Subject: a small tracked robot that pushes snow

We are a sheet-metal and welding shop with a lathe and a mill, and we build machines to order. Care homes, stations and housing associations ask us for an unmanned tracked robot that pushes snow off their paths with a blade. Each customer takes one. We expect 20 a year and have no money for moulds or press tools that serve only this machine.

It has to pass 900 mm gates and clear a strip of at least 700 mm. It parks in a bay 1,100 mm deep and 700 mm high, blade up or down. For our tail lifts it may weigh 130 kg at most.

It should push with 490 N, hold 12 kg of wet snow on the blade and work at 0.6 m/s or more. One charge must last 1.5 hours of steady clearing. Our chargers are 24 V. With the blade up it crosses door sills 40 mm high, and only the tracks may touch them. Old paths have raised slabs under the snow; hitting one at full speed must not bend anything.

It works before dawn, down to -15 °C, in wet snow and road salt. The caretaker drives it by radio, or it finds its own way. Anyone standing beside it must be able to stop it, and it must stop by itself if the radio link is lost.

Our customers have no workshop. If the machine dies on a path, two people must be able to push it aside. A caretaker must be able to change the battery on site with hand tools.

This is a middle-priced machine: sound, not luxurious. Parts that wear should be easy to buy or for us to make again.

---

Lengths are in mm. Positions are x from the middle, y rearward from the front panel and z up from the ground.

**What the path asks of the machine**

1. **Push and grip.** I budget 100 kg. At a friction of 0.5 the tracks can push 0.5 × 100 × 9.81 = 490 N, just the figure asked. More motor would only spin the belts.

2. **Blade size.** Wet snow at 400 kg/m³ makes 12 kg into 30 litres. Over a blade 800 wide and 247 high, that is a wedge-shaped heap about 300 deep at the ground.

3. **Width.** A body of 580, a gap of 18 a side and belts of 100 make 816, which passes the gate. The blade is 800, so the outer 8 mm of each belt runs on uncleared snow. I accept that.

**Tracks with the drive up high**

4. **Triangular crawlers.** The sprocket sits at z 315, above two idlers at z 101. An oblong track would put the drive shaft at z 101 too. The gearbox reaches 45 below its shaft, to z 56, but the floor is at z 86.5, so that loses. About 550 of belt lies on the ground: 981 N / (2 × 0.55 × 0.1 m²) = 9 kPa, or 10 at the mass given in the check.

5. **Right-angle gearmotors, motor down.** Coupling and bearings fill each side from x 100 outward. That leaves 100 for gearbox and motor, and the motor with brake and encoder is 169 long, so an in-line unit doesn't fit. A 24 V, 350 W unit with 36:1 gearing gives 83 rpm and 30 N m, 60 at peak.
   - Speed: 9 teeth × 60 mm × 83/60 = 0.75 m/s.
   - Force: 2 × 30 / 0.086 m = 698 N. That leaves 208 N above the push for the tracks' own drag. Turning draws on the peak.

6. **A shaft with its own bearings.** I allow 1,400 N of belt pull, twice the peak drive force of one track. Hung on the gearbox, the sprocket would overhang 258. From the outer of two 6205 bearings it overhangs 60.5, and the 25 mm shaft sees 1,400 × 60.5 / 1,534 mm³ = 55 MPa. A jaw coupling joins it to the gearbox. Its 60 N m rating equals the peak, so it has no margin there. It must still be worked out with the maker's factors for shocks and starts, and a larger one fitted if they call for it.

7. **Running gear.** Acetal idlers and rollers run between the belt's guide horns on sealed bearings. An M12 screw pushes the front idler's fork, which can move 15 forward and 22 back.

**A blade that gives way**

8. **Three flats.** The skin is 2.5 mm steel with two folds. A rolled curve would need plate rolls; the press brake makes this one. A bolted strip of 450 HB steel takes the wear.

9. **Two actuators, one an arm.** A single central one would lie over the battery and stop it lifting out. Each gives 1,500 N. Blade and snow, about 24 kg at 0.25 m, need 59 N m / 0.111 m / 2 = 265 N.

10. **Sprung links.** With rigid links a self-locking actuator would pass every blow into the frame and could jack the nose off its tracks. So each actuator's rear pin slides. It floats 10 one way, and the other way it compresses a die spring by 14.
    - Fitted force: 12 × 69 N/mm = 828 N. A full push at the cutting edge needs 490 × 0.238 / 0.111 / 2 = 525 N. The weight in 9 pulls the same way and can add 265. That makes 790, less than a tenth below the fitted force, and a die spring's rate may be a tenth off, so it isn't shown that an even push does not trip it; the preload must be worked out anew with the longer trip asked for below. A push at one end of the blade can trip it.
    - Energy: two springs × 1,311 N × 0.014 m = 37 J. The robot at full speed carries ½ × 113 × 0.75² = 32 J, at the mass given in the check. Drives still pushing 490 N add 15 J while the edge gives way by 30, and together that is more than the springs can take.

11. **Arms of 6 mm S355.** The actuator pulls 33 beside the arm's plane. At 1,800 N that twists the 44 wide horn with 59 N m, about 213 MPa equivalent. A 4 mm plate would see about 465 MPa, above its yield of 355.

**A dry body that opens without a workshop**

12. **Folded walls carry the load.** Plugs on the electronics box reach x 253 and the wall is at 287.5. A frame of 25 mm tube inside the walls would leave 9.5 for the cables to bend.

13. **Covers.** The hood comes off by six screws and one plug, that of its stop buttons; a slack loop in their lead lets the hood tip up to reach it. With its hold-down bar and leads off, the battery then lifts straight out. The deck lid opens with two star knobs and gives access to the freewheel levers. A gutter under the hinge line drains through two pipes in the belly.

14. **Power and stopping.** A 24 V, 50 Ah battery holds 1,200 Wh. Four stop buttons, the receiver's fail-safe relay and a watchdog can each drop the contactor and set the brakes without the processor. Two buttons are at the tail, but that is over 900 behind the raised blade's front edge, out of reach from there. So two more sit on the hood's front corners, about 290 behind that edge. The raised blade's top comes to z 333 and their heads start at about 400. All four are in series, so the robot stays dead while the hood's plug is out.

15. **Cables.** Battery leads are 16 mm², motor leads 6 mm². Of the lighter leads into the welded aluminium electronics box, all but the antenna's use M12 plugs. The camera's lead crosses the hinge line in a slack loop.

**Making 20 a year**

- Plates and covers: laser cut and folded. Chassis, track frames and blade are welded, then powder coated.
- Drive bores: cut in one line through tower and side plate after welding, because folding and welding shift them.
- Shafts, hubs, pins, housings and wheels: turned, with keyways and slots milled or broached.
- Bought: belts, gearmotors, couplings, bearings, seals, actuators, springs, battery, switchgear, lamps, camera and fasteners.

**Assembly and service**

1. Weld, bore and coat; fit the sliding links with their bushes.
2. Build the electronics box on the bench, screw it in, then close it.
3. Drop in the gearmotors and plug each shaft, already in its housing, into its coupling.
4. Press in the blade pivots' bushes, rivet on the front panel, pin on the blade, fit the actuators.
5. Bolt on the crawlers, then the sprockets; work the belts on with the forks drawn back.
6. Fit lid and rear panel, then the battery; plug in the hood's stop buttons and fit the hood last.

**Check against the brief**

- 900 gate: met, 816.
- Strip of 700: met, 800.
- Bay 1,100 × 700: met. Length is about 980 with the blade up and 915 with it down; height is 636.
- 130 kg: met on estimate. Adding every piece gives about 113 kg, over my budget; to be weighed.
- 490 N: the drives give it; that the blade's springs hold it is still to be shown (10), and grip on snow and ice is to be tested.
- 12 kg of snow: met by the heap in 2 and the lift in 9.
- 0.6 m/s: met, 0.75.
- 1.5 hours: not met in frost. 1,200 Wh / 800 W = 1.5 h, with no reserve for cold or ageing. The battery must be larger; its draw and its capacity at -15 °C have to be measured to size it, and it takes more room and part of the 17 kg still free.
- 24 V chargers: met on voltage; they must also suit a lithium iron phosphate battery, which I still have to ask the buyer.
- 40 mm sill: met. The towing eyes clear 47, the raised blade's skids more than 55.
- Raised slabs: not met, 32 + 15 = 47 J against the springs' 37. A blow at one end loads mainly one spring, the edge swings down as it gives way and lifts the nose, and a kerb that the edge cannot climb still stops the robot. The links need a longer trip, worked out at the full 130 kg so that one spring alone takes the blow, and then tested; it must also cut the drives, but only beyond the point to which a full push at one end of the blade moves it. It costs room ahead of the drive bearings, needs longer openings in the side walls and lets the edge swing lower.
- -15 °C and salt: to be tested. The arms pass the belts with 9, where ice may pack.
- Working before dawn: four lamps fitted, but not met with the blade up. Its top at z 333 then stands in front of them, and their openings end at 333 too. They must sit higher; light to be tested after that.
- Radio and self-driving: hardware fitted, driving to be tested.
- Stopping, by button or on a lost radio link: provided in hardware, to be tested. Two buttons are at the tail and two on the hood's front corners, clear of the raised blade and within about 290 of its front edge.
- Pushing it dead: freewheels and four towing eyes fitted; effort to be tested. Without power a lowered blade stays down, so it needs a means to raise and hold it by hand, which isn't in the model yet.
- Battery change by hand tools: met.
- No special tooling: met.
- Wear parts: met. The strip is bolted; belts and bearings are bought.
- Price: not costed; to be done before release.

The model that follows doesn't yet have what I ask for under running time, raised slabs, lamps and pushing it dead. I won't release it for building until all four are in.

design.py (build123d, millimetres) builds the pieces and their assembly, and ends with product, the parts list, where each made piece names the folder of its shop programs. Its other words: bodies: what moves as one, the first standing still; joins: how the copies of a body hold; joints: a tree, each at 0 in the pose drawn; stops: copies that meet at the end of a range; loops: pins that close a linkage; couples: gears, screws, belts and cables; followers: pushed along until they touch; rolls: how it runs on the floor; springs: their two ends; cables: drawn only; order: each copy with the way it comes from, and how far; show: about six seconds of the product at work; along: threaded on before the wire is fixed; digs: goes into the ground; yearly: how many are made in a year; spec: the ratings, loads, sizes and flows of such a product; drives: what moves each axis; tools: tool points with their payload. Part 1 of 4:

FILE: design.py
"""Yukizo, a tracked snow-pushing robot. x runs across to its own left, y rearward from the front panel, z up."""

import math
from functools import cache

from build123d import *


SIDES = (1, -1)  # left, right
UP, DOWN, FORE, AFT, LEFT, RIGHT = (0, 0, 1), (0, 0, -1), (0, -1, 0), (0, 1, 0), (1, 0, 0), (-1, 0, 0)
BASE = (Align.CENTER, Align.CENTER, Align.MIN)
TOP = (Align.CENTER, Align.CENTER, Align.MAX)

# Sheet gauges; each is folded to an inside radius of its own thickness
COVER_T = 1.5
SIDE_T = 2.5
PLATE_T = 4
EDGE = 0.5  # lead-in chamfer of turned pieces
CLEAR = {3: 3.4, 4: 4.5, 5: 5.5, 6: 6.6, 8: 9, 10: 11, 12: 13.5}  # clearance holes, ISO 273 medium
PITCH = {3: 0.5, 4: 0.7, 5: 0.8, 6: 1, 8: 1.25, 10: 1.5, 12: 1.75}
CLINCH = {3: (4.2, 6.3, 1.5), 4: (5.4, 7.9, 2), 5: (6.4, 8.7, 2), 6: (8.7, 11, 4)}  # self-clinching nuts: hole, body, height

# Body
HALF_W = 290
INNER_W = HALF_W - SIDE_T
DECK_Z = 456
HINGE_Y = 275
DECK_END = 645
HOOD_ANGLE = 20
BROW_Z = DECK_Z - HINGE_Y * math.tan(math.radians(HOOD_ANGLE))
HOOD_L = HINGE_Y / math.cos(math.radians(HOOD_ANGLE))
HOOD_OVERHANG = 2
SEAM = 1  # each cover ends this far from the hinge line
TAIL_ANGLE = 45
TAIL_Y = 735
CHIN_Z = 222  # lower edge of the front panel
BELLY_Z = 85
FLOOR_Z = BELLY_Z + COVER_T
KEEL_Y = 55  # where the nose meets the belly
FLANGE_W = 32
LIP_W = HALF_W - FLANGE_W - 2  # half width of the lips that pass between the side flanges
SCREW_X = 272  # line of the cover screws
FOAM_T, FOAM_SET = 3, 2  # gaskets, free and squeezed
LAND_Z = DECK_Z - COVER_T - FOAM_SET  # the lid's gasket bears here
TAIL_DROP = COVER_T + FOAM_SET  # the rear panel lies this far under the lid's lip
TAIL_Z = DECK_Z - (TAIL_Y - DECK_END) * math.tan(math.radians(TAIL_ANGLE)) - TAIL_DROP / math.cos(math.radians(TAIL_ANGLE))
TAIL_TOP_Y = TAIL_Y - (LAND_Z - TAIL_Z) / math.tan(math.radians(TAIL_ANGLE))
SILL_Z, SKIRT_Z = 125, 100  # top of the floor's rear lip, lower edge of the rear panel
RIVET_HOLE, RIVET_Z, RIVET_RISE = 4.2, 235, 53
CHIN_RIVETS = [(SCREW_X * k / 7, RIVET_Z) for k in (-5, -3, -1, 1, 3, 5)]
SIDE_RIVETS = [(s * SCREW_X, RIVET_Z + k * RIVET_RISE) for s in SIDES for k in range(3)]
HOOD_BOLTS = (20, HOOD_L - 20)  # up the slope from the brow
HOOD_SCREW = HOOD_L / 2
TAIL_SCREW = 60  # up the slope from the tail's fold
REAR_SCREWS = [(s * SCREW_X, z) for s in SIDES for z in (130, 330)]
SILL_SCREWS = [(s * 100, 112) for s in SIDES]
WINDOW = [(52, 303), (284, 303), (284, 402), (185, 402), (52, 354)]  # side opening at the actuator
DRAINS = [(s * 265, y) for s in SIDES for y in (90, 700)]
FLOOR_RIB, FLOOR_RIB_L, REAR_RIB_Y = 20, 555, 590  # they end short of the walls, so that water runs to the drains
GUTTER_Y, GUTTER_W, GUTTER_Z, GUTTER_END_Z = 250, 52, 420, 436
PIPES, PIPE_D, PIPE_WALL, PIPE_DRIP = [(s * 190, GUTTER_Y + GUTTER_W / 2) for s in SIDES], 16, 1, 3  # down pipes from the gutter out through the belly
PIPE_L = GUTTER_Z + COVER_T - BELLY_Z + PIPE_DRIP
CROSS_Y, CROSS_Z, CROSS_TUBE, TUBE_WALL = 235, 205, 25, 2
EYE_Y, EYE_T, EYE_FOOT, EYE_DROP, EYE_R, EYE_HOLE = (95, 690), 6, 70, 20, 18, 20  # towing and lashing eyes

# Lamps
LAMP_X, LAMP_Z = (149, 212), 321
LAMP_W, LAMP_H = 52, 24  # opening
LAMP_DEEP, LAMP_SCREWS = 28, 32
LAMP_MID = sum(LAMP_X) / 2

# Lid
HINGE_X, HINGE_L, HINGE_W, HINGE_T, KNUCKLE = 176, 50, 38, 1.5, 5
HINGE_HOLE, HINGE_HOLES = 12.5, 32  # from the pin, and along it
HINGE_SEAT_W, HINGE_SEAT_L, HINGE_SEAT_GAP = 56, 21, 0.6  # the hinges stand on the gutter, and the hood is notched round them
LID_PIN = (HINGE_Y - KNUCKLE / 2 * math.tan(math.radians(HOOD_ANGLE / 2)), DECK_Z + KNUCKLE / 2)
LID_OPEN = 110
LID_LIP = 16
KNOB_Y, LID_HOLES, LID_HOLE_D = 515, 115, 3  # a small hole lies this far before and behind each knob
HANDLE_Y, HANDLE_SPAN, HANDLE_H, HANDLE_D = 600, 100, 28, 8
GROMMET_Y, GROMMET_HOLE, CAMERA_CABLE = 455, 30, 6
LID_RIB_Y, LID_RIB_L, LID_RIB_H, LID_RIB_W = 308, 296, 32, 24
STAY_L, STAY_STROKE = 265, 100  # gas spring
LINK_L, LINK_W, LINK_HOLE, LINK_PLAY = STAY_L - 3, 18, 8.4, 0.25  # the check link stops the lid before the spring runs out
STAY_LID = (LID_PIN[0] + 62, LID_PIN[1] - 24)
STAY_Z, STAY_EYE, STAY_SPACER = 406, 6, 5
STAY_PIN_D, STAY_PIN_BORE, STAY_PIN_L, STAY_FLANGE_D, STAY_FLANGE_T = 7.95, 5.3, 17, 18, 2

# Sensor head
PLATFORM_W, PLATFORM_L, PLATFORM_T, PLATFORM_Y, PLATFORM_Z = 300, 200, 3, 454, 511
POST_D, POST_EDGE, SUPPORT_D, SUPPORT_X, POST_TAP = 6, 0.3, 8, 50, 10
POSTS = [(s * (PLATFORM_W / 2 - 10), PLATFORM_Y + k * (PLATFORM_L / 2 - 10)) for s in SIDES for k in SIDES]
POST_WASHER = 0.8
POST_L = PLATFORM_Z - DECK_Z - POST_WASHER
HEAD_W, HEAD_H, HEAD_L, HEAD_Y, HEAD_Z, VISOR = 170, 70, 174, 356, 566, 44  # HEAD_Y: the front plate's face
SUPPORT_L = HEAD_Z - PLATFORM_Z - PLATFORM_T
TRAY_T, FACE_T, FACE_SCREW_X = 2, 2, 73
LENS_D, LENS_H = 22, 35
COVER_SCREW, COVER_PILOT = (38, 7), 2.2  # behind the front plate and above the underside; pilot for a tapping screw 2.9
HEAD_CABLE, HEAD_CABLE_HOLE = 140, 20  # behind the front plate; the hole passes an M12 plug
CAMERA_W, CAMERA_L, CAMERA_SCREWS, CAMERA_FOOT, CAMERA_FOOT_HOLE = 44, 36, 30, 26, 17
CAMERA_BACK = FACE_T + TRAY_T + FOAM_SET + CAMERA_L

# Crawlers: rubber track 100 x 60 x 30 links
TRACK_X, BELT_W, BELT_PITCH, BELT_LINKS = 358, 100, 60, 30
TREAD_H, CARCASS, HORN_H, HORN_GAP = 12, 14, 24, 32
BELT_HOLE_L, BELT_HOLE_W = 34, 16
BELT_PHASE = 10  # degrees from upright to the nearest sprocket tooth
TEETH, TOOTH_H, TOOTH_ROOT, TOOTH_TIP, SPROCKET_T = 9, 13, 28, 12, 12
SPROCKET_R = TEETH * BELT_PITCH / (2 * math.pi) - CARCASS / 2
IDLER_D, ROLLER_D, WHEEL_W, WHEEL_EDGE = 150, 100, 30, 3
IDLER_Z = TREAD_H + CARCASS + IDLER_D / 2
DRIVE = (525, 315)
REAR_IDLER = (640, IDLER_Z)
ROLLERS = [(y, TREAD_H + CARCASS + ROLLER_D / 2) for y in (333, 508)]
IDLER_BEARING, ROLLER_BEARING = (20, 47, 14, 28.6), (15, 35, 11, 21.4)  # 6204-2RS and 6202-2RS: bore, outside, width, inner ring
WHEEL_GRIP = 0.1  # acetal seats are this much under the bearing, which lies captive between the rib and a sleeve's flange
SLEEVE_BORE = 10.5
BEAM_W, BEAM_TOP, BEAM_BOTTOM, BEAM_FRONT, BEAM_WEB_END, BEAM_END_R = 52, 138, 62, 200, 565, 26
BEAM_GAP = BEAM_W - 2 * PLATE_T
FORK_PLAY = 0.8  # for powder coat and welding; the clamp bolts take it up
FORK_GAP = BEAM_GAP - 2 * PLATE_T - FORK_PLAY
FORK_H, FORK_BOLTS, FORK_TRAVEL = 52, (228, 256), (15, 22)  # travel: forward, back
GUIDE_H, GUIDE_END, FORK_END = 2 * (BEAM_TOP - PLATE_T - IDLER_Z), 278, 295  # the fork's tail slides between the beam's top and its floor
FORK_SPACER_D, FORK_SPIGOT, FORK_SPIGOT_L = 20, 16, 3.5
GUSSET_T, GUSSET_Y, GUSSET_LOW, GUSSET_HIGH, GUSSET_TOE = 8, (240, DRIVE[0]), 118, 222, 12
FOOT_T, FOOT_W, FOOT_H, FOOT_BOLT_Z, FOOT_BOLT_Y = 5, 80, 140, (185, 125), 24
FOOT_BOLTS, LOW_FOOT_BOLTS = ([(y + s * FOOT_BOLT_Y, z) for y in GUSSET_Y for s in SIDES] for z in FOOT_BOLT_Z)
TENSION_Z, TENSION_L = BEAM_TOP + 15, 100

# Drives
TOWER_IN, TOWER_OUT, TOWER_H, TOWER_FRONT, TOWER_BACK = 100, 229, 100, 472, 589
TOWER_MID, TOWER_WINDOW = (TOWER_IN + TOWER_OUT) / 2, (85, 70)  # the back is welded to the beam round this window
DRIVE_BEAM_D = 40
GUARD_W, GUARD_SCREWS, GUARD_PILOT = 124, 80, 3.3  # pilot for a tapping screw 4.2
GUARD_X, GUARD_SCREW_Y = TOWER_IN + GUARD_W / 2, TOWER_BACK + DRIVE_BEAM_D / 2
BOLT_SQUARE, HOUSING_SQUARE = 70, 60  # the gearbox's flange, and the bearing housing's
DRIVE_BOLTS, HOUSING_BOLTS = ([(DRIVE[0] + a * side / 2, DRIVE[1] + b * side / 2) for a in SIDES for b in SIDES] for side in (BOLT_SQUARE, HOUSING_SQUARE))
PILOT_D, TOWER_BORE, HOUSING_D, PILOT_PLAY = 50, 60, 62, 0.04  # H8 in the tower's two legs and the side plate, bored in one line after welding
DRIVE_BEARING, BEARING_X = (25, 52, 15, 33.6), (225, 290)  # 6205-2RS, and the inner face of each
GEARBOX, MOTOR_D, MOTOR_X, POWER_Z, ENCODER_Z, FREEWHEEL = 90, 76, 52, 203, 122, 90
COUPLING_X, COUPLING_D, COUPLING_HUB, COUPLING_GAP = 108, 55, 30, 18
SHAFT_D, STUB_D, NECK_D, COLLAR_D, SHAFT_PLAY, SEAT_GRIP, HUB_PLAY = 25, 19, 24, 32, 0.02, 0.01, 0.04
SHAFT_EDGE, SEAL_LEAD = 1, (1.5, 4)  # the taper that leads the sleeve through its seal: height, length
SHAFT_FROM, STUB_L, COLLAR_X = COUPLING_X + COUPLING_HUB + COUPLING_GAP, 32, BEARING_X[0] + DRIVE_BEARING[2]
SLEEVE_X, HUB_X = BEARING_X[1] + DRIVE_BEARING[2], 322
HUB_D, HUB_FLANGE_D, HUB_FLANGE_T, HUB_PILOT, HUB_PCD, HUB_SCREWS = 45, 80, 10, 40, 64, 6
HUB_SEAT = TRACK_X - SPROCKET_T / 2 - HUB_X
HUB_L = HUB_SEAT + SPROCKET_T + 2
SHAFT_L = HUB_X + HUB_L - 1 - SHAFT_FROM
SHAFT_TAP, END_CAP_D, END_CAP_T = 24, 38, 6
HUB_KEY, STUB_KEY = (8, 7, 32, 4), (6, 6, 25, 3.5)  # DIN 6885 A: width, height, length, depth in the shaft
HUB_KEY_AT, STUB_KEY_AT = HUB_X + HUB_L / 2 - SHAFT_FROM, STUB_L / 2
HUB_KEYWAY, STUB_KEYWAY = 3.3, 2.8
SPROCKET_HOLES, SPROCKET_HOLE_D, SPROCKET_HOLE_PCD = 9, 24, 114
HOUSING_FROM, HOUSING_STEP, HOUSING_TO, HOUSING_LIP, HOUSING_FLANGE_D, HOUSING_FLANGE_T = 222, 232, 319, 46, 105, 8
CIRCLIP_X, CIRCLIP_T, CIRCLIP_GROOVE = SLEEVE_X + 0.1, 2, (55, 2.15)  # DIN 472 52 x 2
SEAL_BORE, SEAL_W = 35, 7  # shaft seal 35 x 52 x 7

# Blade
BLADE_W, BLADE_H, BLADE_Y, BLADE_KNEE, BLADE_WAIST = 800, 247, -78, 66, 172
BLADE_TOP_ANGLE, BLADE_TOE_ANGLE = 30, 40  # from upright
BLADE_TOP = (BLADE_Y - (BLADE_H - BLADE_WAIST) * math.tan(math.radians(BLADE_TOP_ANGLE)), BLADE_H)
BLADE_EDGE = (BLADE_Y - BLADE_KNEE * math.tan(math.radians(BLADE_TOE_ANGLE)), 0)
BLADE_HOLES, BLADE_HOLE_D, BLADE_HOLE_PITCH, BLADE_HOLE_DOWN = 9, 6, 80, 15
RIB_X, RIB_DEEP, ARM_X = 97, 22, 293  # inner faces
TAB_L, TAB_Z, TAB_DOWN = 26, (94, 144), 52
STRIP_W, STRIP_SHOWS, STRIP_HOLE, STRIP_PITCH, STRIP_BOLTS = 50, 14, 32, 140, 6  # from the cutting edge
PUSH_TUBE, PUSH_Y, PUSH_Z = 30, -54.5, 119
SKID_Y, SKID_BOLT_Z, SKID_W, SKID_L, SKID_SET = -48, (52, 76), 36, 48, (4, 8)  # set: up as the edge wears, down to lift it off gravel
PIVOT, HORN = (125, 238), (98, 350)
ARM_T, ARM_R, ELBOW = 6, 22, (65, 306)
GLIDE_AT, GLIDE_D, GLIDE_T = (25, 220), 30, 2  # the arms lean on these pads when the blade is pushed sideways
LIFT_RANGE = (-5, 20)  # between the actuators' end switches: the edge goes from 21 below to 102 above the ground
PIN_D, BUSH_D, BUSH_L, BUSH_FLANGE, BUSH_RIM = 16, 18, 17, 24, 1  # plain bush 16 x 18 x 17
BOSS_D, BOSS_L, BOSS_PROUD = 32, 2 * BUSH_L, 1
PIN_HEAD_D, PIN_HEAD_T, PIN_PLAY = 20, 3, 0.1
CLIPS = {8: (16, 1), 12: (23, 1.3)}  # E-clips DIN 6799 by their groove: outside, thickness
PIN_GROOVE = ARM_T + ARM_X - HALF_W - BOSS_PROUD + BOSS_L + BUSH_RIM + 1
PIN_L = PIN_GROOVE + 5
RAM_X, RAM_PIN, RAM_SHUT, RAM_STROKE, RAM_EYE, RAM_GLAND_UP = 263, (313, 341), 175, 50, 20, 44
RAM_L = math.dist(RAM_PIN, HORN)
STUD_HEX, STUD_FLANGE, STUD_D, STUD_TIP, STUD_PLAY = 30, 6, 20, 10, 0.1
STUD_SPIGOT, STUD_SPIGOT_L, STUD_TAP = 14, ARM_T - 0.5, 16
STUD_BODY = ARM_X - RAM_X - RAM_EYE / 2 - 0.5
STUD_GROOVE = STUD_BODY + RAM_EYE + 1
STUD_L = STUD_GROOVE + 4

# Each actuator hangs on a sliding link; lengths run aft from its rear pin
FLOAT, TRIP = 10, 14  # the ground lifts the edge 23 freely; an obstacle swings it back 30 against the springs
CLEVIS_D, CLEVIS_NOSE, CLEVIS_BACK, CLEVIS_SLOT, CLEVIS_FLOOR, CLEVIS_TAP = 32, 10, 19, RAM_EYE + 0.5, 11.5, 20
GUIDE_D, GUIDE_NOSE, GUIDE_FROM = 35, 8, CLEVIS_BACK + FLOAT + BUSH_RIM
SHANK_END = GUIDE_FROM + BOSS_L + BUSH_RIM
SPRING_D, SPRING_BORE, SPRING_L = 32, 16, 77  # die spring 32 x 89, 69 N/mm: 830 N as fitted, 1800 N at the end of the trip
SHOULDER_D, SHOULDER_L = 12, 90
SEAT_T, SEAT_NOSE_D, SEAT_NOSE_L, SEAT_BORE = (SHOULDER_L - SPRING_L) / 2, SPRING_BORE - 0.5, (SPRING_L - TRIP) / 2, SHOULDER_D + 0.2
RAM_BRACKET_X, RAM_BRACKET_FROM, RAM_BRACKET_L = 238, 16, 130
SWITCH_AT, SWITCH_D, SWITCH_L, SWITCH_GAP, ACCESS_HOLE = 25, 8, 30, 0.6, 16

# Battery and electrics
BATTERY_W, BATTERY_L, BATTERY_H, BATTERY_Y = 330, 172, 215, 147
BATTERY_Z = FLOOR_Z + COVER_T
FLOOR_RIBS = [(BATTERY_Y - s * (BATTERY_L / 2 + 2 * COVER_T), s) for s in SIDES] + [(REAR_RIB_Y, 1)]  # y, and the way its foot points
BATTERY_TOP = BATTERY_Z + BATTERY_H
POLE_X, POLE_Y, POLE_H, LUG_T, POLE_WASHER = 125, BATTERY_Y + 55, 12, 2, 2
CHARGE_PORT = (-85, POLE_Y + 10)
BATTERY_POST_X, BATTERY_POST_D, BATTERY_POST_TAP = 174, 16, 16
BATTERY_POST_L = BATTERY_TOP + FOAM_SET - FLOOR_Z
BAR_W, BAR_H = 40, 22
BOX_W, BOX_L, BOX_H, BOX_T, BOX_Y = 430, 146, 94, 2, 388
BOX_LIFT, BOX_FOOT, BOX_FOOT_HOLE, BOX_FOOT_SCREWS = 12, 22, 13, 120  # it stands clear of water on the floor
BOX_Z = FLOOR_Z + BOX_LIFT
BOX_FEET = [(s * (BOX_W / 2 + BOX_FOOT_HOLE), BOX_Y + k * BOX_FOOT_SCREWS / 2) for s in SIDES for k in SIDES]
BOX_POSTS = [(s * (BOX_W / 2 - 17), k * (BOX_L / 2 - 17)) for s in SIDES for k in SIDES]
BOX_POST_D, BOX_POST_TAP, MOUNT_T = 10, 16, 5
MOUNT_Z = BOX_Z + BOX_T + MOUNT_T
BOX_FOAM, BOX_FOAM_SET, BOX_LID_OVER, BOX_LID_H, BOX_SEAL = 6, 4, 7, 14, 1
BOX_LID_Z = BOX_Z + BOX_H + BOX_FOAM_SET
BOX_POST_L = BOX_LID_Z - MOUNT_Z
LOW_GLAND_Z, HIGH_GLAND_Z, MOTOR_GLAND_X, SIGNAL_GLAND_X, END_SOCKET_Y = 134, 162, 140, 178, (-30, 0, 30)
GLANDS = {16: (19, 23, 22, 10), 20: (25, 27, 26, 13)}  # thread: spanner, height, lock nut, bore
SOCKET_NECK, SOCKET_BACK, SOCKET_FRONT, PLUG_IN, PLUG_OUT = 16, 12, 4, 8, 38  # M12 connectors, IEC 61076-2
DRIVER_AT, DRIVER_SIZE, DRIVER_HOLES = (0, 5), (90, 70, 36), (80, 60)  # places are from the middle of the box
COMPUTER_AT, COMPUTER_SIZE, COMPUTER_HOLES = (-122, -31), (100, 68, 36), (112, 50)
CONVERTER_AT, CONVERTER_SIZE, CONVERTER_HOLES = (-98, 46), (52, 34, 18), (64, 0)
RECEIVER_AT, RECEIVER_SIZE, RECEIVER_HOLES = (98, 48), (48, 28, 14), (60, 0)
BOARD_AT, BOARD_SIZE, BOARD_HOLES, BOARD_LIFT = (120, -17), (130, 96, 1.6), (120, 86), 8
HEADERS = {"J1": (-36, 8), "J2": (-59, 21), "J3": (46, 42), "J4": (27, 42), "J5": (59, 20), "J6": (59, -8), "J7": (59, -30), "J8": (4, 20), "J9": (-59, -12),
           "J10": (-59, 6), "J11": (44, -42), "USB": (-54, -31)}
PLUG_H, EAR_T = 7, 4
CLIP_H, CHARGE_RUN_X, PLUS_RUN_X = 8, -170, 162  # cables run this far off the walls, in clips
WALL_CLIPS = [(1, 150), (1, 300), (1, 620), (-1, 470), (-1, 620)]  # side, y
LID_RUN = [(100, 345), (100, GROMMET_Y), (45, GROMMET_Y)]  # the camera's cable under the lid
CONTACTOR_Y, CONTACTOR_HOLES, CONTACTOR_H, CONTACTOR_STUDS = 660, 68, 62, 26
FUSE_BOX_AT, FUSE_BOX_SIZE, FUSE_BOX_HOLES = (-100, CONTACTOR_Y), (50, 40, 36), (64, 0)
TAIL_ITEM, ANTENNA_X, STOP_HOLE, ANTENNA_HOLE = 42, 150, 22.3, 12.2  # holes for 22 mm operators and an M12 neck
STOP_AT, ISOLATOR_AT, CHARGE_AT = (-150, 330), (150, 250), (-150, 200)
HOOD_STOP, STOP_RUN_X = (210, 90), -210  # the hood's stop buttons, from the middle and up the slope from the brow; and the line of their lead


def toward(point, length, angle):
    return point[0] + length * math.cos(math.radians(angle)), point[1] + length * math.sin(math.radians(angle))


def heading(a, b):
    return math.degrees(math.atan2(b[1] - a[1], b[0] - a[0]))


def swung(point, centre, angle):
    return toward(centre, math.dist(centre, point), heading(centre, point) + angle)


def shifted(points, gaps):
    """The line through points, with each leg moved to its left by its gap."""
    legs = [(toward(a, gap, heading(a, b) + 90), toward(b, gap, heading(a, b) + 90)) for a, b, gap in zip(points, points[1:], gaps)]
    corners = []
    for (a, b), (c, d) in zip(legs, legs[1:]):
        u, v = (b[0] - a[0], b[1] - a[1]), (d[0] - c[0], d[1] - c[1])
        k = ((c[0] - a[0]) * v[1] - (c[1] - a[1]) * v[0]) / (u[0] * v[1] - u[1] * v[0])
        corners.append((a[0] + k * u[0], a[1] + k * u[1]))
    return [legs[0][0], *corners, legs[-1][1]]


def folded(points, t, plane=Plane.XY):
    """Section of a folded sheet that lies to the left of the line through points."""
    other = shifted(points, [t] * len(points))
    with BuildSketch(plane) as section:
        Polygon(*points, *other[::-1], align=None)
        for k in range(1, len(points) - 1):
            to_left = math.sin(math.radians(heading(points[k], points[k + 1]) - heading(points[k - 1], points[k]))) > 0
            for corner, radius in ((points[k], 2 * t if to_left else t), (other[k], t if to_left else 2 * t)):
                fillet(section.vertices().sort_by_distance((*corner, 0))[0], radius)
    return section.sketch


def flange(a, b, t, height, angle=90, gap=0):
    """A flange folded up along the edge a to b of a sheet that lies on z = 0, to the left of that edge."""
    way, corner = heading(a, b), (2 * t * math.tan(math.radians(angle / 2)), 0)
    plane = Plane((*toward(a, gap, way), 0), x_dir=(*toward((0, 0), 1, way - 90), 0), z_dir=(*toward((0, 0), -1, way), 0))
    with BuildPart() as leg:
        extrude(folded([(-1, 0), corner, toward(corner, height, angle)], t, plane), amount=math.dist(a, b) - 2 * gap, dir=-plane.z_dir)
    return leg.part


def facing(point, axis, x_dir=None):
    return Location(Plane(point, x_dir=x_dir, z_dir=axis))


def belt_run(front_y):
    """The belt round its wheels, rearward along the ground: each wheel's centre and radius, and the angles at which the belt meets and leaves it."""
    wheels = [(REAR_IDLER, IDLER_D / 2), (DRIVE, SPROCKET_R), ((front_y, IDLER_Z), IDLER_D / 2)]
    leaves = [heading(a, b) % 360 - math.degrees(math.acos((p - q) / math.dist(a, b))) for (a, p), (b, q) in zip(wheels, wheels[1:] + wheels[:1])]
    return [(centre, radius, leaves[k - 1], leaves[k - 1] + (leaves[k] - leaves[k - 1]) % 360) for k, (centre, radius) in enumerate(wheels)]


def belt_legs(front_y):
    """Length along the cords of each wrap and of the span that follows it."""
    run = belt_run(front_y)
    return [((r + CARCASS / 2) * math.radians(off - on), math.dist(toward(c, r, off), toward(d, q, off))) for (c, r, on, off), (d, q, _, _) in zip(run, run[1:] + run[:1])]


def front_idler_y():
    """Where the front idler stands when the belt is taut."""
    y = 100
    for _ in range(20):
        y += (sum(map(sum, belt_legs(y))) - BELT_LINKS * BELT_PITCH) / 2
    return y


FRONT_IDLER = (front_idler_y(), IDLER_Z)
BRIDGE_Y = FRONT_IDLER[0] + IDLER_D / 2 + 4
STAY_OPEN = swung(STAY_LID, LID_PIN, LID_OPEN)
STAY_FRAME = (STAY_OPEN[0] + math.sqrt(LINK_L**2 - (STAY_OPEN[1] - STAY_Z) ** 2), STAY_Z)
STAY_SHUT = math.dist(STAY_LID, STAY_FRAME)
STAY_SPACER_X = TOWER_OUT + STAY_FLANGE_T + SIDE_T + 2 * LINK_PLAY
STAY_X = (STAY_SPACER_X + STAY_SPACER + TOWER_OUT + STAY_PIN_L) / 2
HOOD = Plane((0, 0, BROW_Z), x_dir=LEFT, z_dir=(0, *toward((0, 0), 1, 90 + HOOD_ANGLE)))  # outer face, y up the slope
TAIL = Plane((0, TAIL_Y, TAIL_Z), x_dir=RIGHT, z_dir=(0, *toward((0, 0), 1, 90 - TAIL_ANGLE)))  # outer face, y up the slope
TOE = Plane((0, *BLADE_EDGE), x_dir=LEFT, z_dir=(0, *toward((0, 0), 1, 180 - BLADE_TOE_ANGLE)))  # blade's face, y up from the edge
CREST = Plane((0, *BLADE_TOP), x_dir=RIGHT, z_dir=(0, *toward((0, 0), 1, 180 + BLADE_TOP_ANGLE)))  # blade's face, y down from the top
STRIP_X = [(k - (STRIP_BOLTS - 1) / 2) * STRIP_PITCH for k in range(STRIP_BOLTS)]
HINGE_SCREW_X = [s * HINGE_X + k * HINGE_HOLES / 2 for s in SIDES for k in SIDES]
HINGE_SCREW = HINGE_HOLE - (HINGE_Y - LID_PIN[0])  # from the hinge line


# ---------------------------------------------------------------- Chassis

def make_side_plate_right():
    """The sketch's x and y are the robot's y and z, the outer face lies on z = 0."""
    lines = [(KEEL_Y, BELLY_Z), (TAIL_Y, BELLY_Z), (TAIL_Y, TAIL_Z), (TAIL_TOP_Y, LAND_Z), (HINGE_Y, LAND_Z)]
    keel, heel, tail, deck_end, _ = shifted(lines, [0, COVER_T + 2 * SIDE_T, COVER_T + 2 * SIDE_T, 2 * SIDE_T])
    lines = [(DECK_END, DECK_Z), (HINGE_Y, DECK_Z), (0, BROW_Z), (0, CHIN_Z)]
    _, ridge, brow, chin = shifted(lines, [DECK_Z - LAND_Z + 2 * SIDE_T, COVER_T + 2 * SIDE_T, COVER_T + 2 * SIDE_T])
    folds = [heel, tail, deck_end, ridge, brow, chin]
    along = SCREW_X - HALF_W
    with BuildPart() as side:
        with BuildSketch():
            Polygon(keel, *folds, (chin[0], CHIN_Z - 16), align=None)
            with BuildSketch(mode=Mode.SUBTRACT) as window:
                Polygon(*WINDOW, align=None)
                fillet(window.vertices(), 2)
            with Locations(DRIVE):
                Circle(HOUSING_D / 2, mode=Mode.SUBTRACT)
            with Locations(*HOUSING_BOLTS):
                Circle(CLEAR[8] / 2, mode=Mode.SUBTRACT)
            with Locations(*FOOT_BOLTS, *LOW_FOOT_BOLTS):
                Circle(CLEAR[10] / 2, mode=Mode.SUBTRACT)
            with Locations(PIVOT):
                Circle(BUSH_FLANGE / 2 + 0.1, mode=Mode.SUBTRACT)
            with Locations(RAM_PIN):
                Circle(ACCESS_HOLE / 2, mode=Mode.SUBTRACT)  # the actuator's rear pin goes in here
        extrude(amount=SIDE_T)
        for a, b in zip(folds, folds[1:]):
            add(flange(a, b, SIDE_T, FLANGE_W, gap=1.5))
        holes = [((COVER_T, z), 180, RIVET_HOLE) for _, z in SIDE_RIVETS[:3]]
        holes += [(toward((0, BROW_Z), s, HOOD_ANGLE), 90 + HOOD_ANGLE, CLINCH[m][0]) for s, m in ((HOOD_BOLTS[0], 6), (HOOD_SCREW, 4), (HOOD_BOLTS[1], 6))]
        holes += [((KNOB_Y, LAND_Z), 90, CLINCH[6][0]), (toward((TAIL_Y, TAIL_Z), TAIL_SCREW, 180 - TAIL_ANGLE), 90 - TAIL_ANGLE, CLINCH[5][0])]
        holes += [((TAIL_Y, z), 0, CLINCH[5][0]) for _, z in REAR_SCREWS[:2]]
        for spot, way, d in holes:
            with Locations(facing((*spot, -along), (*toward((0, 0), 1, way), 0))):
                Cylinder(d / 2, 4 * SIDE_T, mode=Mode.SUBTRACT)
    return side.part


def make_side_plate_left():
    with BuildPart() as side:
        mirror(make_side_plate_right(), about=Plane.XY)
    return side.part


def make_floor_pan():
    """Nose, belly and rear sill in one"""
    chin, keel, heel = (COVER_T, CHIN_Z - 4), (KEEL_Y, BELLY_Z), (TAIL_Y - COVER_T, BELLY_Z)
    with BuildPart() as pan:
        extrude(folded([toward(chin, 2, heading(chin, keel)), keel, (heel[0] - 2 * SIDE_T, BELLY_Z)], COVER_T, Plane.YZ), amount=INNER_W, both=True)
        extrude(folded([(COVER_T, RIVET_Z + 12), chin, keel, heel, (heel[0], SILL_Z)], COVER_T, Plane.YZ), amount=LIP_W, both=True)
        holes = [(spot, 12) for spot in DRAINS] + [((s * BATTERY_POST_X, BATTERY_Y), CLEAR[6]) for s in SIDES]
        holes += [(spot, CLINCH[5][0]) for spot in BOX_FEET] + [((s * CONTACTOR_HOLES / 2, CONTACTOR_Y), CLINCH[5][0]) for s in SIDES]
        holes += [(spot, CLINCH[3][0]) for spot in pattern(FUSE_BOX_AT, FUSE_BOX_HOLES)] + [(spot, PIPE_D + 0.2) for spot in PIPES]
        with BuildSketch(Plane.XY.offset(BELLY_Z)):
            for spot, d in holes:
                with Locations(spot):
                    Circle(d / 2)
        extrude(amount=COVER_T, mode=Mode.SUBTRACT)
        with BuildSketch(Plane.XZ.offset(-COVER_T)):
            with Locations(*CHIN_RIVETS):
                Circle(RIVET_HOLE / 2)
        extrude(amount=-COVER_T, mode=Mode.SUBTRACT)
        with BuildSketch(Plane.XZ.offset(-heel[0])):
            with Locations(*SILL_SCREWS):
                Circle(CLINCH[5][0] / 2)
        extrude(amount=COVER_T, mode=Mode.SUBTRACT)
    return pan.part


def box_tube(w, h, length):
    with BuildPart() as tube:
        with BuildSketch(Plane.YZ):
            RectangleRounded(w, h, 2 * TUBE_WALL)
            RectangleRounded(w - 2 * TUBE_WALL, h - 2 * TUBE_WALL, TUBE_WALL, mode=Mode.SUBTRACT)
        extrude(amount=length / 2, both=True)
        with Locations((0, 0, -h / 2)):
            Cylinder(2, 3 * TUBE_WALL, mode=Mode.SUBTRACT)  # vent for welding
    return tube.part


def make_cross_tube():
    return box_tube(CROSS_TUBE, CROSS_TUBE, 2 * INNER_W)


def make_drive_beam():
    with BuildPart() as beam:
        add(box_tube(DRIVE_BEAM_D, TOWER_H, 2 * INNER_W))
        with Locations(*[(s * GUARD_X, 0, TOWER_H / 2) for s in SIDES]):
            with GridLocations(GUARD_SCREWS, 0, 2, 1):
                Cylinder(GUARD_PILOT / 2, 3 * TUBE_WALL, mode=Mode.SUBTRACT)
    return beam.part


def make_gutter():
    """Catches what runs through the hinge line and carries the edges of hood and lid"""
    front, back = GUTTER_Y, GUTTER_Y + GUTTER_W
    under_hood = BROW_Z + front * math.tan(math.radians(HOOD_ANGLE)) - COVER_T / math.cos(math.radians(HOOD_ANGLE))
    with BuildPart() as gutter:
        extrude(folded([(front, under_hood), (front, GUTTER_Z), (back, GUTTER_Z), (back, LAND_Z)], COVER_T, Plane.YZ), amount=INNER_W, both=True)
        with Locations(*[(s * (LIP_W + FLANGE_W), HINGE_Y, GUTTER_END_Z) for s in SIDES]):
            Box(2 * FLANGE_W, 2 * GUTTER_W, GUTTER_W, align=BASE, mode=Mode.SUBTRACT)  # clears the side flanges
        with Locations(*[(*spot, GUTTER_Z) for spot in PIPES]):
            Cylinder(PIPE_D / 2 + 0.1, 3 * COVER_T, mode=Mode.SUBTRACT)
    return gutter.part


def make_down_pipe():
    with BuildPart() as pipe:
        Cylinder(PIPE_D / 2, PIPE_L, align=BASE)
        Hole(PIPE_D / 2 - PIPE_WALL)
    return pipe.part


def make_hinge_seat():
    """Stands in the gutter with its top flush with the hood; y runs up the slope to the hinge line"""
    half, deep = HINGE_SEAT_W / 2, DECK_Z - GUTTER_Z - COVER_T
    with BuildPart() as seat:
        extrude(folded([(half, -2 * deep), (half, 0), (-half, 0), (-half, -2 * deep)], SIDE_T, Plane.XZ.offset(SEAM)), amount=HINGE_SEAT_L, dir=FORE)
        split(bisect_by=Plane((0, 0, 0), z_dir=(0, *toward((0, 0), 1, 90 - HOOD_ANGLE))).offset(-deep))
        with Locations(*[(s * HINGE_HOLES / 2, -HINGE_SCREW) for s in SIDES]):
            Hole(CLINCH[3][0] / 2)
    return seat.part


def make_tow_eye():
    """Welded under the side plate's edge, along y = 0"""
    corner, centre = (EYE_FOOT / 2, 0), (0, -EYE_DROP)
    y, z = toward(centre, EYE_R, heading(centre, corner) - math.degrees(math.acos(EYE_R / math.dist(centre, corner))))
    with BuildPart() as eye:
        with BuildSketch():
            Polygon((-y, z), (y, z), corner, (-EYE_FOOT / 2, 0), align=None)
            with Locations(centre):
                Circle(EYE_R)
                Circle(EYE_HOLE / 2, mode=Mode.SUBTRACT)
        extrude(amount=EYE_T)
    return eye.part


def make_drive_tower_left():
    """The gearmotor's pilot lies in the inner leg, the bearing housing's in the outer"""
    low, high = DRIVE[1] - TOWER_H / 2, DRIVE[1] + TOWER_H / 2
    legs = [(TOWER_OUT, TOWER_FRONT), (TOWER_OUT, TOWER_BACK), (TOWER_IN, TOWER_BACK), (TOWER_IN, TOWER_FRONT)]
    with BuildPart() as tower:
        extrude(folded(legs, PLATE_T, Plane.XY.offset(low)), amount=TOWER_H)
        with BuildSketch(Plane.YZ.offset(TOWER_OUT)) as ear:  # for the gas spring
            with Locations((STAY_FRAME[0], high)):
                Rectangle(28, STAY_Z + 11 - high, align=(Align.CENTER, Align.MIN))
            fillet(ear.vertices().group_by(Axis.Y)[-1], 10)
        extrude(amount=-PLATE_T)
        with BuildSketch(Plane.YZ.offset(TOWER_IN)):
            with Locations((DRIVE[0], DRIVE[1] + TOWER_H / 2)):
                Rectangle(SHAFT_D + 2, TOWER_H)  # the gearmotor's shaft drops in here
            with Locations(DRIVE):
                Circle(PILOT_D / 2)
            with Locations(*DRIVE_BOLTS):
                Circle(CLEAR[8] / 2)
        extrude(amount=PLATE_T, mode=Mode.SUBTRACT)
        with BuildSketch(Plane.YZ.offset(TOWER_OUT)):
            with Locations(DRIVE):
                Circle(TOWER_BORE / 2)
            with Locations(STAY_FRAME):
                Circle(CLEAR[5] / 2)
        extrude(amount=-PLATE_T, mode=Mode.SUBTRACT)
        with BuildSketch(Plane.XZ.offset(-TOWER_BACK)):
            with Locations((TOWER_MID, DRIVE[1])):
                RectangleRounded(*TOWER_WINDOW, 10)
        extrude(amount=PLATE_T, mode=Mode.SUBTRACT)
    return tower.part


def make_drive_tower_right():
    with BuildPart() as tower:
        mirror(make_drive_tower_left(), about=Plane.YZ)
    return tower.part


def make_tower_floor():
    """Welded under a drive tower, it ties the legs and closes the coupling's room"""
    with BuildPart() as floor:
        with BuildSketch():
            RectangleRounded(TOWER_OUT - TOWER_IN - PLATE_T, TOWER_BACK - TOWER_FRONT - 2, 6)
        extrude(amount=COVER_T)
    return floor.part


def make_coupling_guard():
    """Closes a drive tower above and in front"""
    top, low, front = DRIVE[1] + TOWER_H / 2, DRIVE[1] - TOWER_H / 2, TOWER_FRONT - COVER_T
    with BuildPart() as guard:
        extrude(folded([(front, low), (front, top), (GUARD_SCREW_Y + 10, top)], COVER_T, Plane.YZ), amount=GUARD_W / 2, both=True)
        with BuildSketch(Plane.XY.offset(top)):
            with Locations((0, GUARD_SCREW_Y)):
                with GridLocations(GUARD_SCREWS, 0, 2, 1):
                    Circle(CLEAR[4] / 2)
        extrude(amount=COVER_T, mode=Mode.SUBTRACT)
    return guard.part


def make_ram_bracket():
    """A channel welded along the side plate, which holds the link's guide and spreads the actuator's pull; about the pin"""
    with BuildPart() as bracket:
        with Locations((RAM_BRACKET_FROM + RAM_BRACKET_L / 2, 0)):
            add(channel(RAM_BRACKET_L, GUIDE_D + 2 * SIDE_T, INNER_W - RAM_BRACKET_X, SIDE_T))
        with Locations((SWITCH_AT, 0)):
            Hole(SWITCH_D / 2 + 0.15)
    return bracket.part


def make_ram_guide():
    """Welded between the bracket's flanges, with a plain bush in each end; its nose, at z = 0, is turned down to stay out of the ground switch's field"""
    with BuildPart() as guide:
        Cylinder(BUSH_FLANGE / 2, BOSS_L, align=BASE)
        with Locations((0, 0, BOSS_L)):
            Cylinder(GUIDE_D / 2, BOSS_L - GUIDE_NOSE, align=TOP)
        Hole(BUSH_D / 2)  # H7
        ends = guide.edges().group_by(Axis.Z)
        chamfer(ends[0] + ends[-1], EDGE)
    return guide.part


def make_pivot_boss():
    """Welded into the side plate, with a plain bush in each end; z = 0 is the outer end"""
    with BuildPart() as boss:
        Cylinder(BUSH_FLANGE / 2, BOSS_L, align=BASE)
        with Locations((0, 0, BOSS_L)):
            Cylinder(BOSS_D / 2, BOSS_L - BOSS_PROUD - SIDE_T, align=TOP)
        Hole(BUSH_D / 2)  # H7
        ends = boss.edges().group_by(Axis.Z)
        chamfer(ends[0] + ends[-1], EDGE)
    return boss.part


def channel(length, width, height, t):
    with BuildPart() as part:
        extrude(folded([(-width / 2, height), (-width / 2, 0), (width / 2, 0), (width / 2, height)], t, Plane.YZ), amount=length / 2, both=True)
    return part.part


def make_floor_rib():
    """An angle across the floor; two of them cradle the battery"""
    with BuildPart() as rib:
        extrude(folded([(0, FLOOR_RIB), (0, 0), (FLOOR_RIB, 0)], COVER_T, Plane.YZ), amount=FLOOR_RIB_L / 2, both=True)
    return rib.part


def make_battery_bar():
    with BuildPart() as bar:
        add(channel(2 * BATTERY_POST_X + 24, BAR_W, BAR_H, COVER_T))
        with GridLocations(2 * BATTERY_POST_X, 0, 2, 1):
            Hole(CLEAR[6] / 2)
    return bar.part


def make_battery_pad():
    with BuildPart() as pad:
        with BuildSketch():
            RectangleRounded(BATTERY_W - 30, BAR_W - 10, 3)
        extrude(amount=FOAM_T)
    return pad.part


def pillar(d, length, thread, depth, edge=EDGE):
    """A round post, tapped at both ends."""
    with BuildPart() as post:
        Cylinder(d / 2, length, align=BASE)
        if edge:
            chamfer(post.edges().filter_by(GeomType.CIRCLE), edge)
        with Locations(facing((0, 0, 0), UP), facing((0, 0, length), DOWN)):
            add(tapped(thread, depth), mode=Mode.SUBTRACT)
    return post.part


def tap_drill(thread):
    return round(thread - PITCH[thread], 1)


def drilled_depth(thread, depth):
    """Depth of the tap drill at full diameter under a blind thread."""
    return depth + math.ceil(3 * PITCH[thread])


def tapped(thread, depth):
    """The room of a blind tapped hole that runs up from z = 0."""
    core, bottom = tap_drill(thread) / 2, drilled_depth(thread, depth)
    with BuildPart() as hole:
        with BuildSketch(Plane.XZ):
            Polygon((0, 0), (thread / 2, 0), (thread / 2, depth), (core, depth), (core, bottom), (0, bottom + core / math.tan(math.radians(70))), align=None)
        revolve(axis=Axis.Z)
    return hole.part


def make_battery_post():
    return pillar(BATTERY_POST_D, BATTERY_POST_L, 6, BATTERY_POST_TAP, 0)


# ---------------------------------------------------------------- Covers

def make_front_panel():
    """The sketch's x and y are the robot's x and z."""
    top = BROW_Z - COVER_T / math.cos(math.radians(HOOD_ANGLE))
    with BuildPart() as panel:
        with BuildSketch():
            with Locations((0, (top + CHIN_Z) / 2)):
                RectangleRounded(2 * HALF_W, top - CHIN_Z, 1)
            with Locations(*[(s * x, LAMP_Z) for s in SIDES for x in LAMP_X]):
                RectangleRounded(LAMP_W, LAMP_H, 3, mode=Mode.SUBTRACT)
            with Locations(*CHIN_RIVETS, *SIDE_RIVETS):
                Circle(RIVET_HOLE / 2, mode=Mode.SUBTRACT)
        extrude(amount=COVER_T)
    return panel.part


def make_lamp_bracket():
    """A hat section behind each pair of lamps, its feet on z = 0"""
    half, foot = (LAMP_X[1] - LAMP_X[0] + LAMP_W) / 2 + 3, 15
    with BuildPart() as bracket:
        hat = [(-half - foot, 0), (-half, 0), (-half, LAMP_DEEP), (half, LAMP_DEEP), (half, 0), (half + foot, 0)]
        extrude(folded(hat, COVER_T, Plane.XZ), amount=LAMP_H / 2 + 5, both=True)
        with Locations(*[(x - LAMP_MID, 0) for x in LAMP_X]):
            Hole(5)  # for the lamp's socket
            with GridLocations(LAMP_SCREWS, 0, 2, 1):
                Hole(CLEAR[4] / 2)
    return bracket.part


def make_hood():
    """Comes off by its own six screws and the plug of its stop buttons, and the battery then lifts straight out. y runs up the slope from the brow; the outer face lies on z = 0."""
    with BuildPart() as hood:
        with BuildSketch():
            with Locations((0, (HOOD_L - SEAM - HOOD_OVERHANG) / 2)):
                RectangleRounded(2 * HALF_W, HOOD_L - SEAM + HOOD_OVERHANG, 1)
            with Locations(*[(s * SCREW_X, y) for s in SIDES for y in HOOD_BOLTS]):
                Circle(CLEAR[6] / 2, mode=Mode.SUBTRACT)
            with Locations(*[(s * HOOD_STOP[0], HOOD_STOP[1]) for s in SIDES]):
                Circle(STOP_HOLE / 2, mode=Mode.SUBTRACT)
            with Locations(*[(s * SCREW_X, HOOD_SCREW) for s in SIDES]):
                Circle(CLEAR[4] / 2, mode=Mode.SUBTRACT)
            with Locations(*[(s * HINGE_X, HOOD_L - SEAM) for s in SIDES]):
                RectangleRounded(HINGE_SEAT_W + 2 * HINGE_SEAT_GAP, 2 * (HINGE_SEAT_L + HINGE_SEAT_GAP), 1, mode=Mode.SUBTRACT)
        extrude(amount=-COVER_T)
    return hood.part


def make_deck_lid():
    """The outer face lies on z = 0."""
    with BuildPart() as lid:
        extrude(folded([toward((DECK_END, 0), LID_LIP, -TAIL_ANGLE), (DECK_END, 0), (HINGE_Y + SEAM, 0)], COVER_T, Plane.YZ), amount=HALF_W, both=True)
        holes = [((s * SCREW_X, KNOB_Y), CLEAR[6]) for s in SIDES] + [((s * HANDLE_SPAN / 2, HANDLE_Y), CLEAR[4]) for s in SIDES]
        holes += [(spot, CLEAR[4]) for spot in POSTS] + [((0, GROMMET_Y), GROMMET_HOLE)] + [((x, HINGE_Y + HINGE_SCREW), CLINCH[3][0]) for x in HINGE_SCREW_X]
        holes += [((s * SCREW_X, KNOB_Y + k * LID_HOLES), LID_HOLE_D) for s in SIDES for k in SIDES]  # the gasket closes them from below
        with BuildSketch():
            for spot, d in holes:
                with Locations(spot):
                    Circle(d / 2)
        extrude(amount=-COVER_T, mode=Mode.SUBTRACT)
    return lid.part


def make_lid_rib():
    """Stiffens the lid and takes the gas spring; its top lies on z = 0, its web's outer face on x = 0"""
    with BuildPart() as rib:
        extrude(folded([(0, -LID_RIB_H), (0, 0), (-LID_RIB_W, 0)], SIDE_T, Plane.XZ), amount=LID_RIB_L / 2, both=True)
        fillet(rib.edges().filter_by(Axis.X).group_by(Axis.Z)[0], 8)
        with BuildSketch(Plane.YZ):
            with Locations(*[(s * (LID_RIB_Y + LID_RIB_L / 2 - STAY_LID[0]), STAY_LID[1] - DECK_Z + COVER_T) for s in SIDES]):
                Circle(CLEAR[5] / 2)
        extrude(amount=-SIDE_T, mode=Mode.SUBTRACT)
    return rib.part


def make_stay_pin():
    """A screw right through clamps its flange to the sheet; check link and gas spring turn on its barrel"""
    with BuildPart() as pin:
        Cylinder(STAY_FLANGE_D / 2, STAY_FLANGE_T, align=BASE)
        Cylinder(STAY_PIN_D / 2, STAY_PIN_L, align=BASE)
        chamfer(pin.edges().group_by(Axis.Z)[-1], POST_EDGE)
        Hole(STAY_PIN_BORE / 2)
    return pin.part


def make_check_link():
    """Swings on the lid's stay pin; the tower's stay pin runs in its slot"""
    first, last = STAY_SHUT - 4, LINK_L - (LINK_HOLE - STAY_PIN_D) / 2
    with BuildPart() as link:
        with BuildSketch():
            with Locations((LINK_L / 2, 0)):
                SlotCenterToCenter(LINK_L, LINK_W)
            Circle(LINK_HOLE / 2, mode=Mode.SUBTRACT)
            with Locations(((first + last) / 2, 0)):
                SlotCenterToCenter(last - first, LINK_HOLE, mode=Mode.SUBTRACT)
        extrude(amount=SIDE_T)
    return link.part


def make_lid_gasket():
    front, back = GUTTER_Y + GUTTER_W - 9, TAIL_TOP_Y - 4
    with BuildPart() as gasket:
        with BuildSketch():
            with Locations((0, (front + back) / 2)):
                RectangleRounded(2 * HALF_W - 10, back - front, 3)
                RectangleRounded(2 * (HALF_W - FLANGE_W + 1), back - front - 28, 3, mode=Mode.SUBTRACT)
            with Locations(*[(s * SCREW_X, KNOB_Y) for s in SIDES]):
                Circle(5, mode=Mode.SUBTRACT)
        extrude(amount=FOAM_T)
    return gasket.part


def make_rear_panel():
    """The contact blocks unclip from their operators and stay with the harness; charge lead and antenna lead unplug"""
    skirt, fold, top = (TAIL_Y, SKIRT_Z), (TAIL_Y, TAIL_Z), (TAIL_TOP_Y, LAND_Z)
    with BuildPart() as panel:
        extrude(folded([skirt, fold, toward(top, 2.5, -TAIL_ANGLE)], COVER_T, Plane.YZ), amount=HALF_W, both=True)
        extrude(folded([skirt, fold, top, (TAIL_TOP_Y - 22, LAND_Z)], COVER_T, Plane.YZ), amount=LIP_W, both=True)
        with BuildSketch(Plane.XZ.offset(-TAIL_Y)):
            with Locations(*REAR_SCREWS, *SILL_SCREWS):
                Circle(CLEAR[5] / 2)
            with Locations(STOP_AT, ISOLATOR_AT, CHARGE_AT):
                Circle(STOP_HOLE / 2)
        extrude(amount=COVER_T, mode=Mode.SUBTRACT)
        with BuildSketch(TAIL):
            with Locations(*[(s * SCREW_X, TAIL_SCREW) for s in SIDES]):
                Circle(CLEAR[5] / 2)
            with Locations((0, TAIL_ITEM)):
                Circle(STOP_HOLE / 2)
            with Locations((-ANTENNA_X, TAIL_ITEM)):
                Circle(ANTENNA_HOLE / 2)
        extrude(amount=-COVER_T, mode=Mode.SUBTRACT)
    return panel.part


# ---------------------------------------------------------------- Sensor head

def make_platform():
    with BuildPart() as plate:
        with BuildSketch():
            RectangleRounded(PLATFORM_W, PLATFORM_L, 2)
            with Locations(*[(x, y - PLATFORM_Y) for x, y in POSTS], *[(s * SUPPORT_X, 0) for s in SIDES]):
                Circle(CLEAR[4] / 2, mode=Mode.SUBTRACT)
        extrude(amount=PLATFORM_T)
    return plate.part


def make_platform_post():
    return pillar(POST_D, POST_L, 4, POST_TAP, POST_EDGE)


def make_head_support():
    return pillar(SUPPORT_D, SUPPORT_L, 4, POST_TAP)

def make_head_tray():
    """The underside lies on z = 0, the front plate's face on y = 0."""
    half, height = HEAD_W / 2 - COVER_T - 0.1, HEAD_H - COVER_T
    x, front, back = half - 2 * TRAY_T, FACE_T + 2 * TRAY_T, HEAD_L - 2 * TRAY_T
    corners = [(-x, front), (x, front), (x, back), (-x, back)]
    with BuildPart() as tray:
        with BuildSketch():
            Polygon(*corners, align=None)
            with Locations(*[(s * SUPPORT_X, PLATFORM_Y - HEAD_Y) for s in SIDES]):
                Circle(CLEAR[4] / 2, mode=Mode.SUBTRACT)
            with Locations(*[(s * CAMERA_SCREWS / 2, CAMERA_BACK + CAMERA_FOOT_HOLE) for s in SIDES]):
                Circle(CLINCH[3][0] / 2, mode=Mode.SUBTRACT)
            with Locations((0, HEAD_CABLE)):
                Circle(HEAD_CABLE_HOLE / 2, mode=Mode.SUBTRACT)
        extrude(amount=TRAY_T)
        for a, b, wall in zip(corners, corners[1:] + corners[:1], (height, 14, height, 14)):
            add(flange(a, b, TRAY_T, wall, gap=0 if wall == height else 6))
        with BuildSketch(Plane.XZ.offset(-FACE_T)):
            with Locations((0, LENS_H)):
                Circle(LENS_D / 2 + 0.5)
                with GridLocations(2 * FACE_SCREW_X, 0, 2, 1):
                    Circle(CLINCH[3][0] / 2)
        extrude(amount=-TRAY_T, mode=Mode.SUBTRACT)
        with BuildSketch(Plane.YZ):
            with Locations(COVER_SCREW):
                Circle(COVER_PILOT / 2)
        extrude(amount=HEAD_W, both=True, mode=Mode.SUBTRACT)
    return tray.part


def make_head_cover():
    """Top and sides, drawn forward into a visor."""
    half = HEAD_W / 2
    with BuildPart() as cover:
        extrude(folded([(half, 0), (half, HEAD_H), (-half, HEAD_H), (-half, 0)], COVER_T, Plane.XZ.offset(VISOR)), amount=-VISOR - HEAD_L)
        with BuildSketch(Plane.YZ):
            Polygon((-VISOR, 0), (0, 0), (-VISOR, HEAD_H - 2 * COVER_T), align=None)
            with Locations(COVER_SCREW):
                Circle(CLEAR[3] / 2)
        extrude(amount=HEAD_W, both=True, mode=Mode.SUBTRACT)
    return cover.part


def make_head_face():
    with BuildPart() as face:
        with BuildSketch():
            with Locations((0, (HEAD_H - COVER_T - 0.2) / 2 - LENS_H)):
                RectangleRounded(HEAD_W - 2 * COVER_T - 0.6, HEAD_H - COVER_T - 0.2, 2)
            Circle(LENS_D / 2 + 0.5, mode=Mode.SUBTRACT)
            with GridLocations(2 * FACE_SCREW_X, 0, 2, 1):
                Circle(CLEAR[3] / 2, mode=Mode.SUBTRACT)
        extrude(amount=FACE_T)
    return face.part


def make_camera_bracket():
    """Its foot lies on z = 0, the camera's back on y = 0"""
    with BuildPart() as bracket:
        extrude(folded([(0, LENS_H + 14), (0, 0), (CAMERA_FOOT, 0)], COVER_T, Plane.YZ), amount=CAMERA_W / 2, both=True)
        with Locations(*[(s * CAMERA_SCREWS / 2, CAMERA_FOOT_HOLE, 0) for s in SIDES]):
            Cylinder(CLEAR[3] / 2, 3 * COVER_T, mode=Mode.SUBTRACT)
        with BuildSketch(Plane.XZ):
            with Locations((0, LENS_H - TRAY_T)):
                Circle(7)
                with GridLocations(CAMERA_SCREWS, 0, 2, 1):
                    Circle(CLEAR[3] / 2)
        extrude(amount=-COVER_T, mode=Mode.SUBTRACT)
    return bracket.part


def make_lens_gasket():
    with BuildPart() as gasket:
        Cylinder(LENS_D / 2 + 8, FOAM_T, align=BASE)
        Hole(LENS_D / 2 + 0.5)
    return gasket.part


# ---------------------------------------------------------------- Crawlers

def make_beam_cheek():
    """One side of the track beam; it runs on past the beam's top to the rear idler."""
    end, step = REAR_IDLER[0] + BEAM_END_R, REAR_IDLER[1] + BEAM_END_R
    first, last = FORK_BOLTS[0] - FORK_TRAVEL[0], FORK_BOLTS[1] + FORK_TRAVEL[1]
    with BuildPart() as cheek:
        with BuildSketch() as outline:
            Polygon((BEAM_FRONT, BEAM_BOTTOM), (end, BEAM_BOTTOM), (end, step), (BEAM_WEB_END + BEAM_TOP - step, step), (BEAM_WEB_END, BEAM_TOP), (BEAM_FRONT, BEAM_TOP), align=None)
            fillet(outline.vertices().group_by(Axis.X)[-1], BEAM_END_R)
            with Locations(REAR_IDLER, *ROLLERS):
                Circle(SLEEVE_BORE / 2, mode=Mode.SUBTRACT)
            with Locations(((first + last) / 2, IDLER_Z)):
                SlotCenterToCenter(last - first, SLEEVE_BORE, mode=Mode.SUBTRACT)
        extrude(amount=PLATE_T)
    return cheek.part


def make_beam_top():
    with BuildPart() as top:
        Box(BEAM_GAP, BEAM_WEB_END - BEAM_FRONT, PLATE_T, align=(Align.CENTER, Align.MIN, Align.MIN))
    return top.part


def make_beam_floor():
    """Closes the beam's front into a box, in which the fork slides"""
    with BuildPart() as floor:
        Box(BEAM_GAP, GUIDE_END - BEAM_FRONT, PLATE_T, align=(Align.CENTER, Align.MIN, Align.MAX))
    return floor.part


def make_gusset():
    """Ties the beam to its foot; the sketch's x and y are the robot's x and z."""
    foot, inner, outer = HALF_W + FOOT_T, TRACK_X - BEAM_W / 2, TRACK_X + BEAM_W / 2
    with BuildPart() as gusset:
        with BuildSketch():
            Polygon((foot, GUSSET_LOW), (inner, GUSSET_LOW), (inner, BEAM_TOP), (outer - PLATE_T, BEAM_TOP), (outer - PLATE_T, BEAM_TOP + GUSSET_TOE), (foot + 4, GUSSET_HIGH), (foot, GUSSET_HIGH), align=None)
            with Locations((TRACK_X, TENSION_Z)):
                Circle(CLEAR[12] / 2, mode=Mode.SUBTRACT)
        extrude(amount=GUSSET_T)
    return gusset.part


def make_track_foot():
    with BuildPart() as foot:
        with BuildSketch():
            with Locations((0, (GUSSET_LOW + GUSSET_HIGH) / 2)):
                RectangleRounded(FOOT_W, FOOT_H, 8)
            with Locations(*[(s * FOOT_BOLT_Y, z) for s in SIDES for z in FOOT_BOLT_Z]):
                Circle(CLEAR[10] / 2, mode=Mode.SUBTRACT)
        extrude(amount=FOOT_T)
    return foot.part


def make_fork_cheek():
    """About the front idler's axle. Its taller tail bears on the beam's top and floor, so the bolts only clamp."""
    bolts = [(y - FRONT_IDLER[0], 0) for y in FORK_BOLTS]
    rise, tall = BRIDGE_Y - FRONT_IDLER[0], (GUIDE_H - FORK_PLAY) / 2
    upper = [(FORK_END - FRONT_IDLER[0], tall), (rise, tall), (rise - 20, FORK_H / 2), (-FORK_H / 2, FORK_H / 2)]
    with BuildPart() as cheek:
        with BuildSketch() as outline:
            Polygon(*upper, *[(y, -z) for y, z in upper[::-1]], align=None)
            fillet(outline.vertices().group_by(Axis.X)[0], FORK_H / 2 - 2)
            fillet(outline.vertices().group_by(Axis.X)[-1], 2)
            Circle(SLEEVE_BORE / 2, mode=Mode.SUBTRACT)
            with Locations(*bolts):
                Circle(FORK_SPIGOT / 2 + 0.2, mode=Mode.SUBTRACT)
        extrude(amount=PLATE_T)
    return cheek.part


def make_fork_bridge():
    """Joins the cheeks and stands up to meet the tension screw."""
    with BuildPart() as bridge:
        with BuildSketch() as outline:
            with Locations((0, -FORK_H / 2 + 5)):
                Rectangle(FORK_GAP, TENSION_Z + 12 - IDLER_Z + FORK_H / 2 - 5, align=(Align.CENTER, Align.MIN))
            fillet(outline.vertices().group_by(Axis.Y)[-1], 8)
        extrude(amount=GUSSET_T)
    return bridge.part


def make_fork_spacer():
    with BuildPart() as spacer:
        Cylinder(FORK_SPACER_D / 2, FORK_GAP)
        Cylinder(FORK_SPIGOT / 2, FORK_GAP + 2 * FORK_SPIGOT_L)
        Hole(SLEEVE_BORE / 2)
        ends = spacer.edges().group_by(Axis.Z)
        chamfer(ends[0] + ends[-1], EDGE)
    return spacer.part


def wheel(d, bearing):
    _, outside, width, _ = bearing
    with BuildPart() as part:
        Cylinder(d / 2, WHEEL_W)
        chamfer(part.edges().filter_by(GeomType.CIRCLE), WHEEL_EDGE)
        Hole(outside / 2 - 3)  # the rib between the outer rings
        with Locations(facing((0, 0, WHEEL_W / 2), DOWN), facing((0, 0, -WHEEL_W / 2), UP)):
            Cylinder((outside - WHEEL_GRIP) / 2, width, align=BASE, mode=Mode.SUBTRACT)
        mouths = part.edges().filter_by(GeomType.CIRCLE).filter_by(lambda e: e.radius < outside and abs(e.arc_center.Z) > WHEEL_W / 2 - 0.1)
        chamfer(mouths, EDGE)
    return part.part


def make_idler():
    return wheel(IDLER_D, IDLER_BEARING)


def make_roller():
    return wheel(ROLLER_D, ROLLER_BEARING)
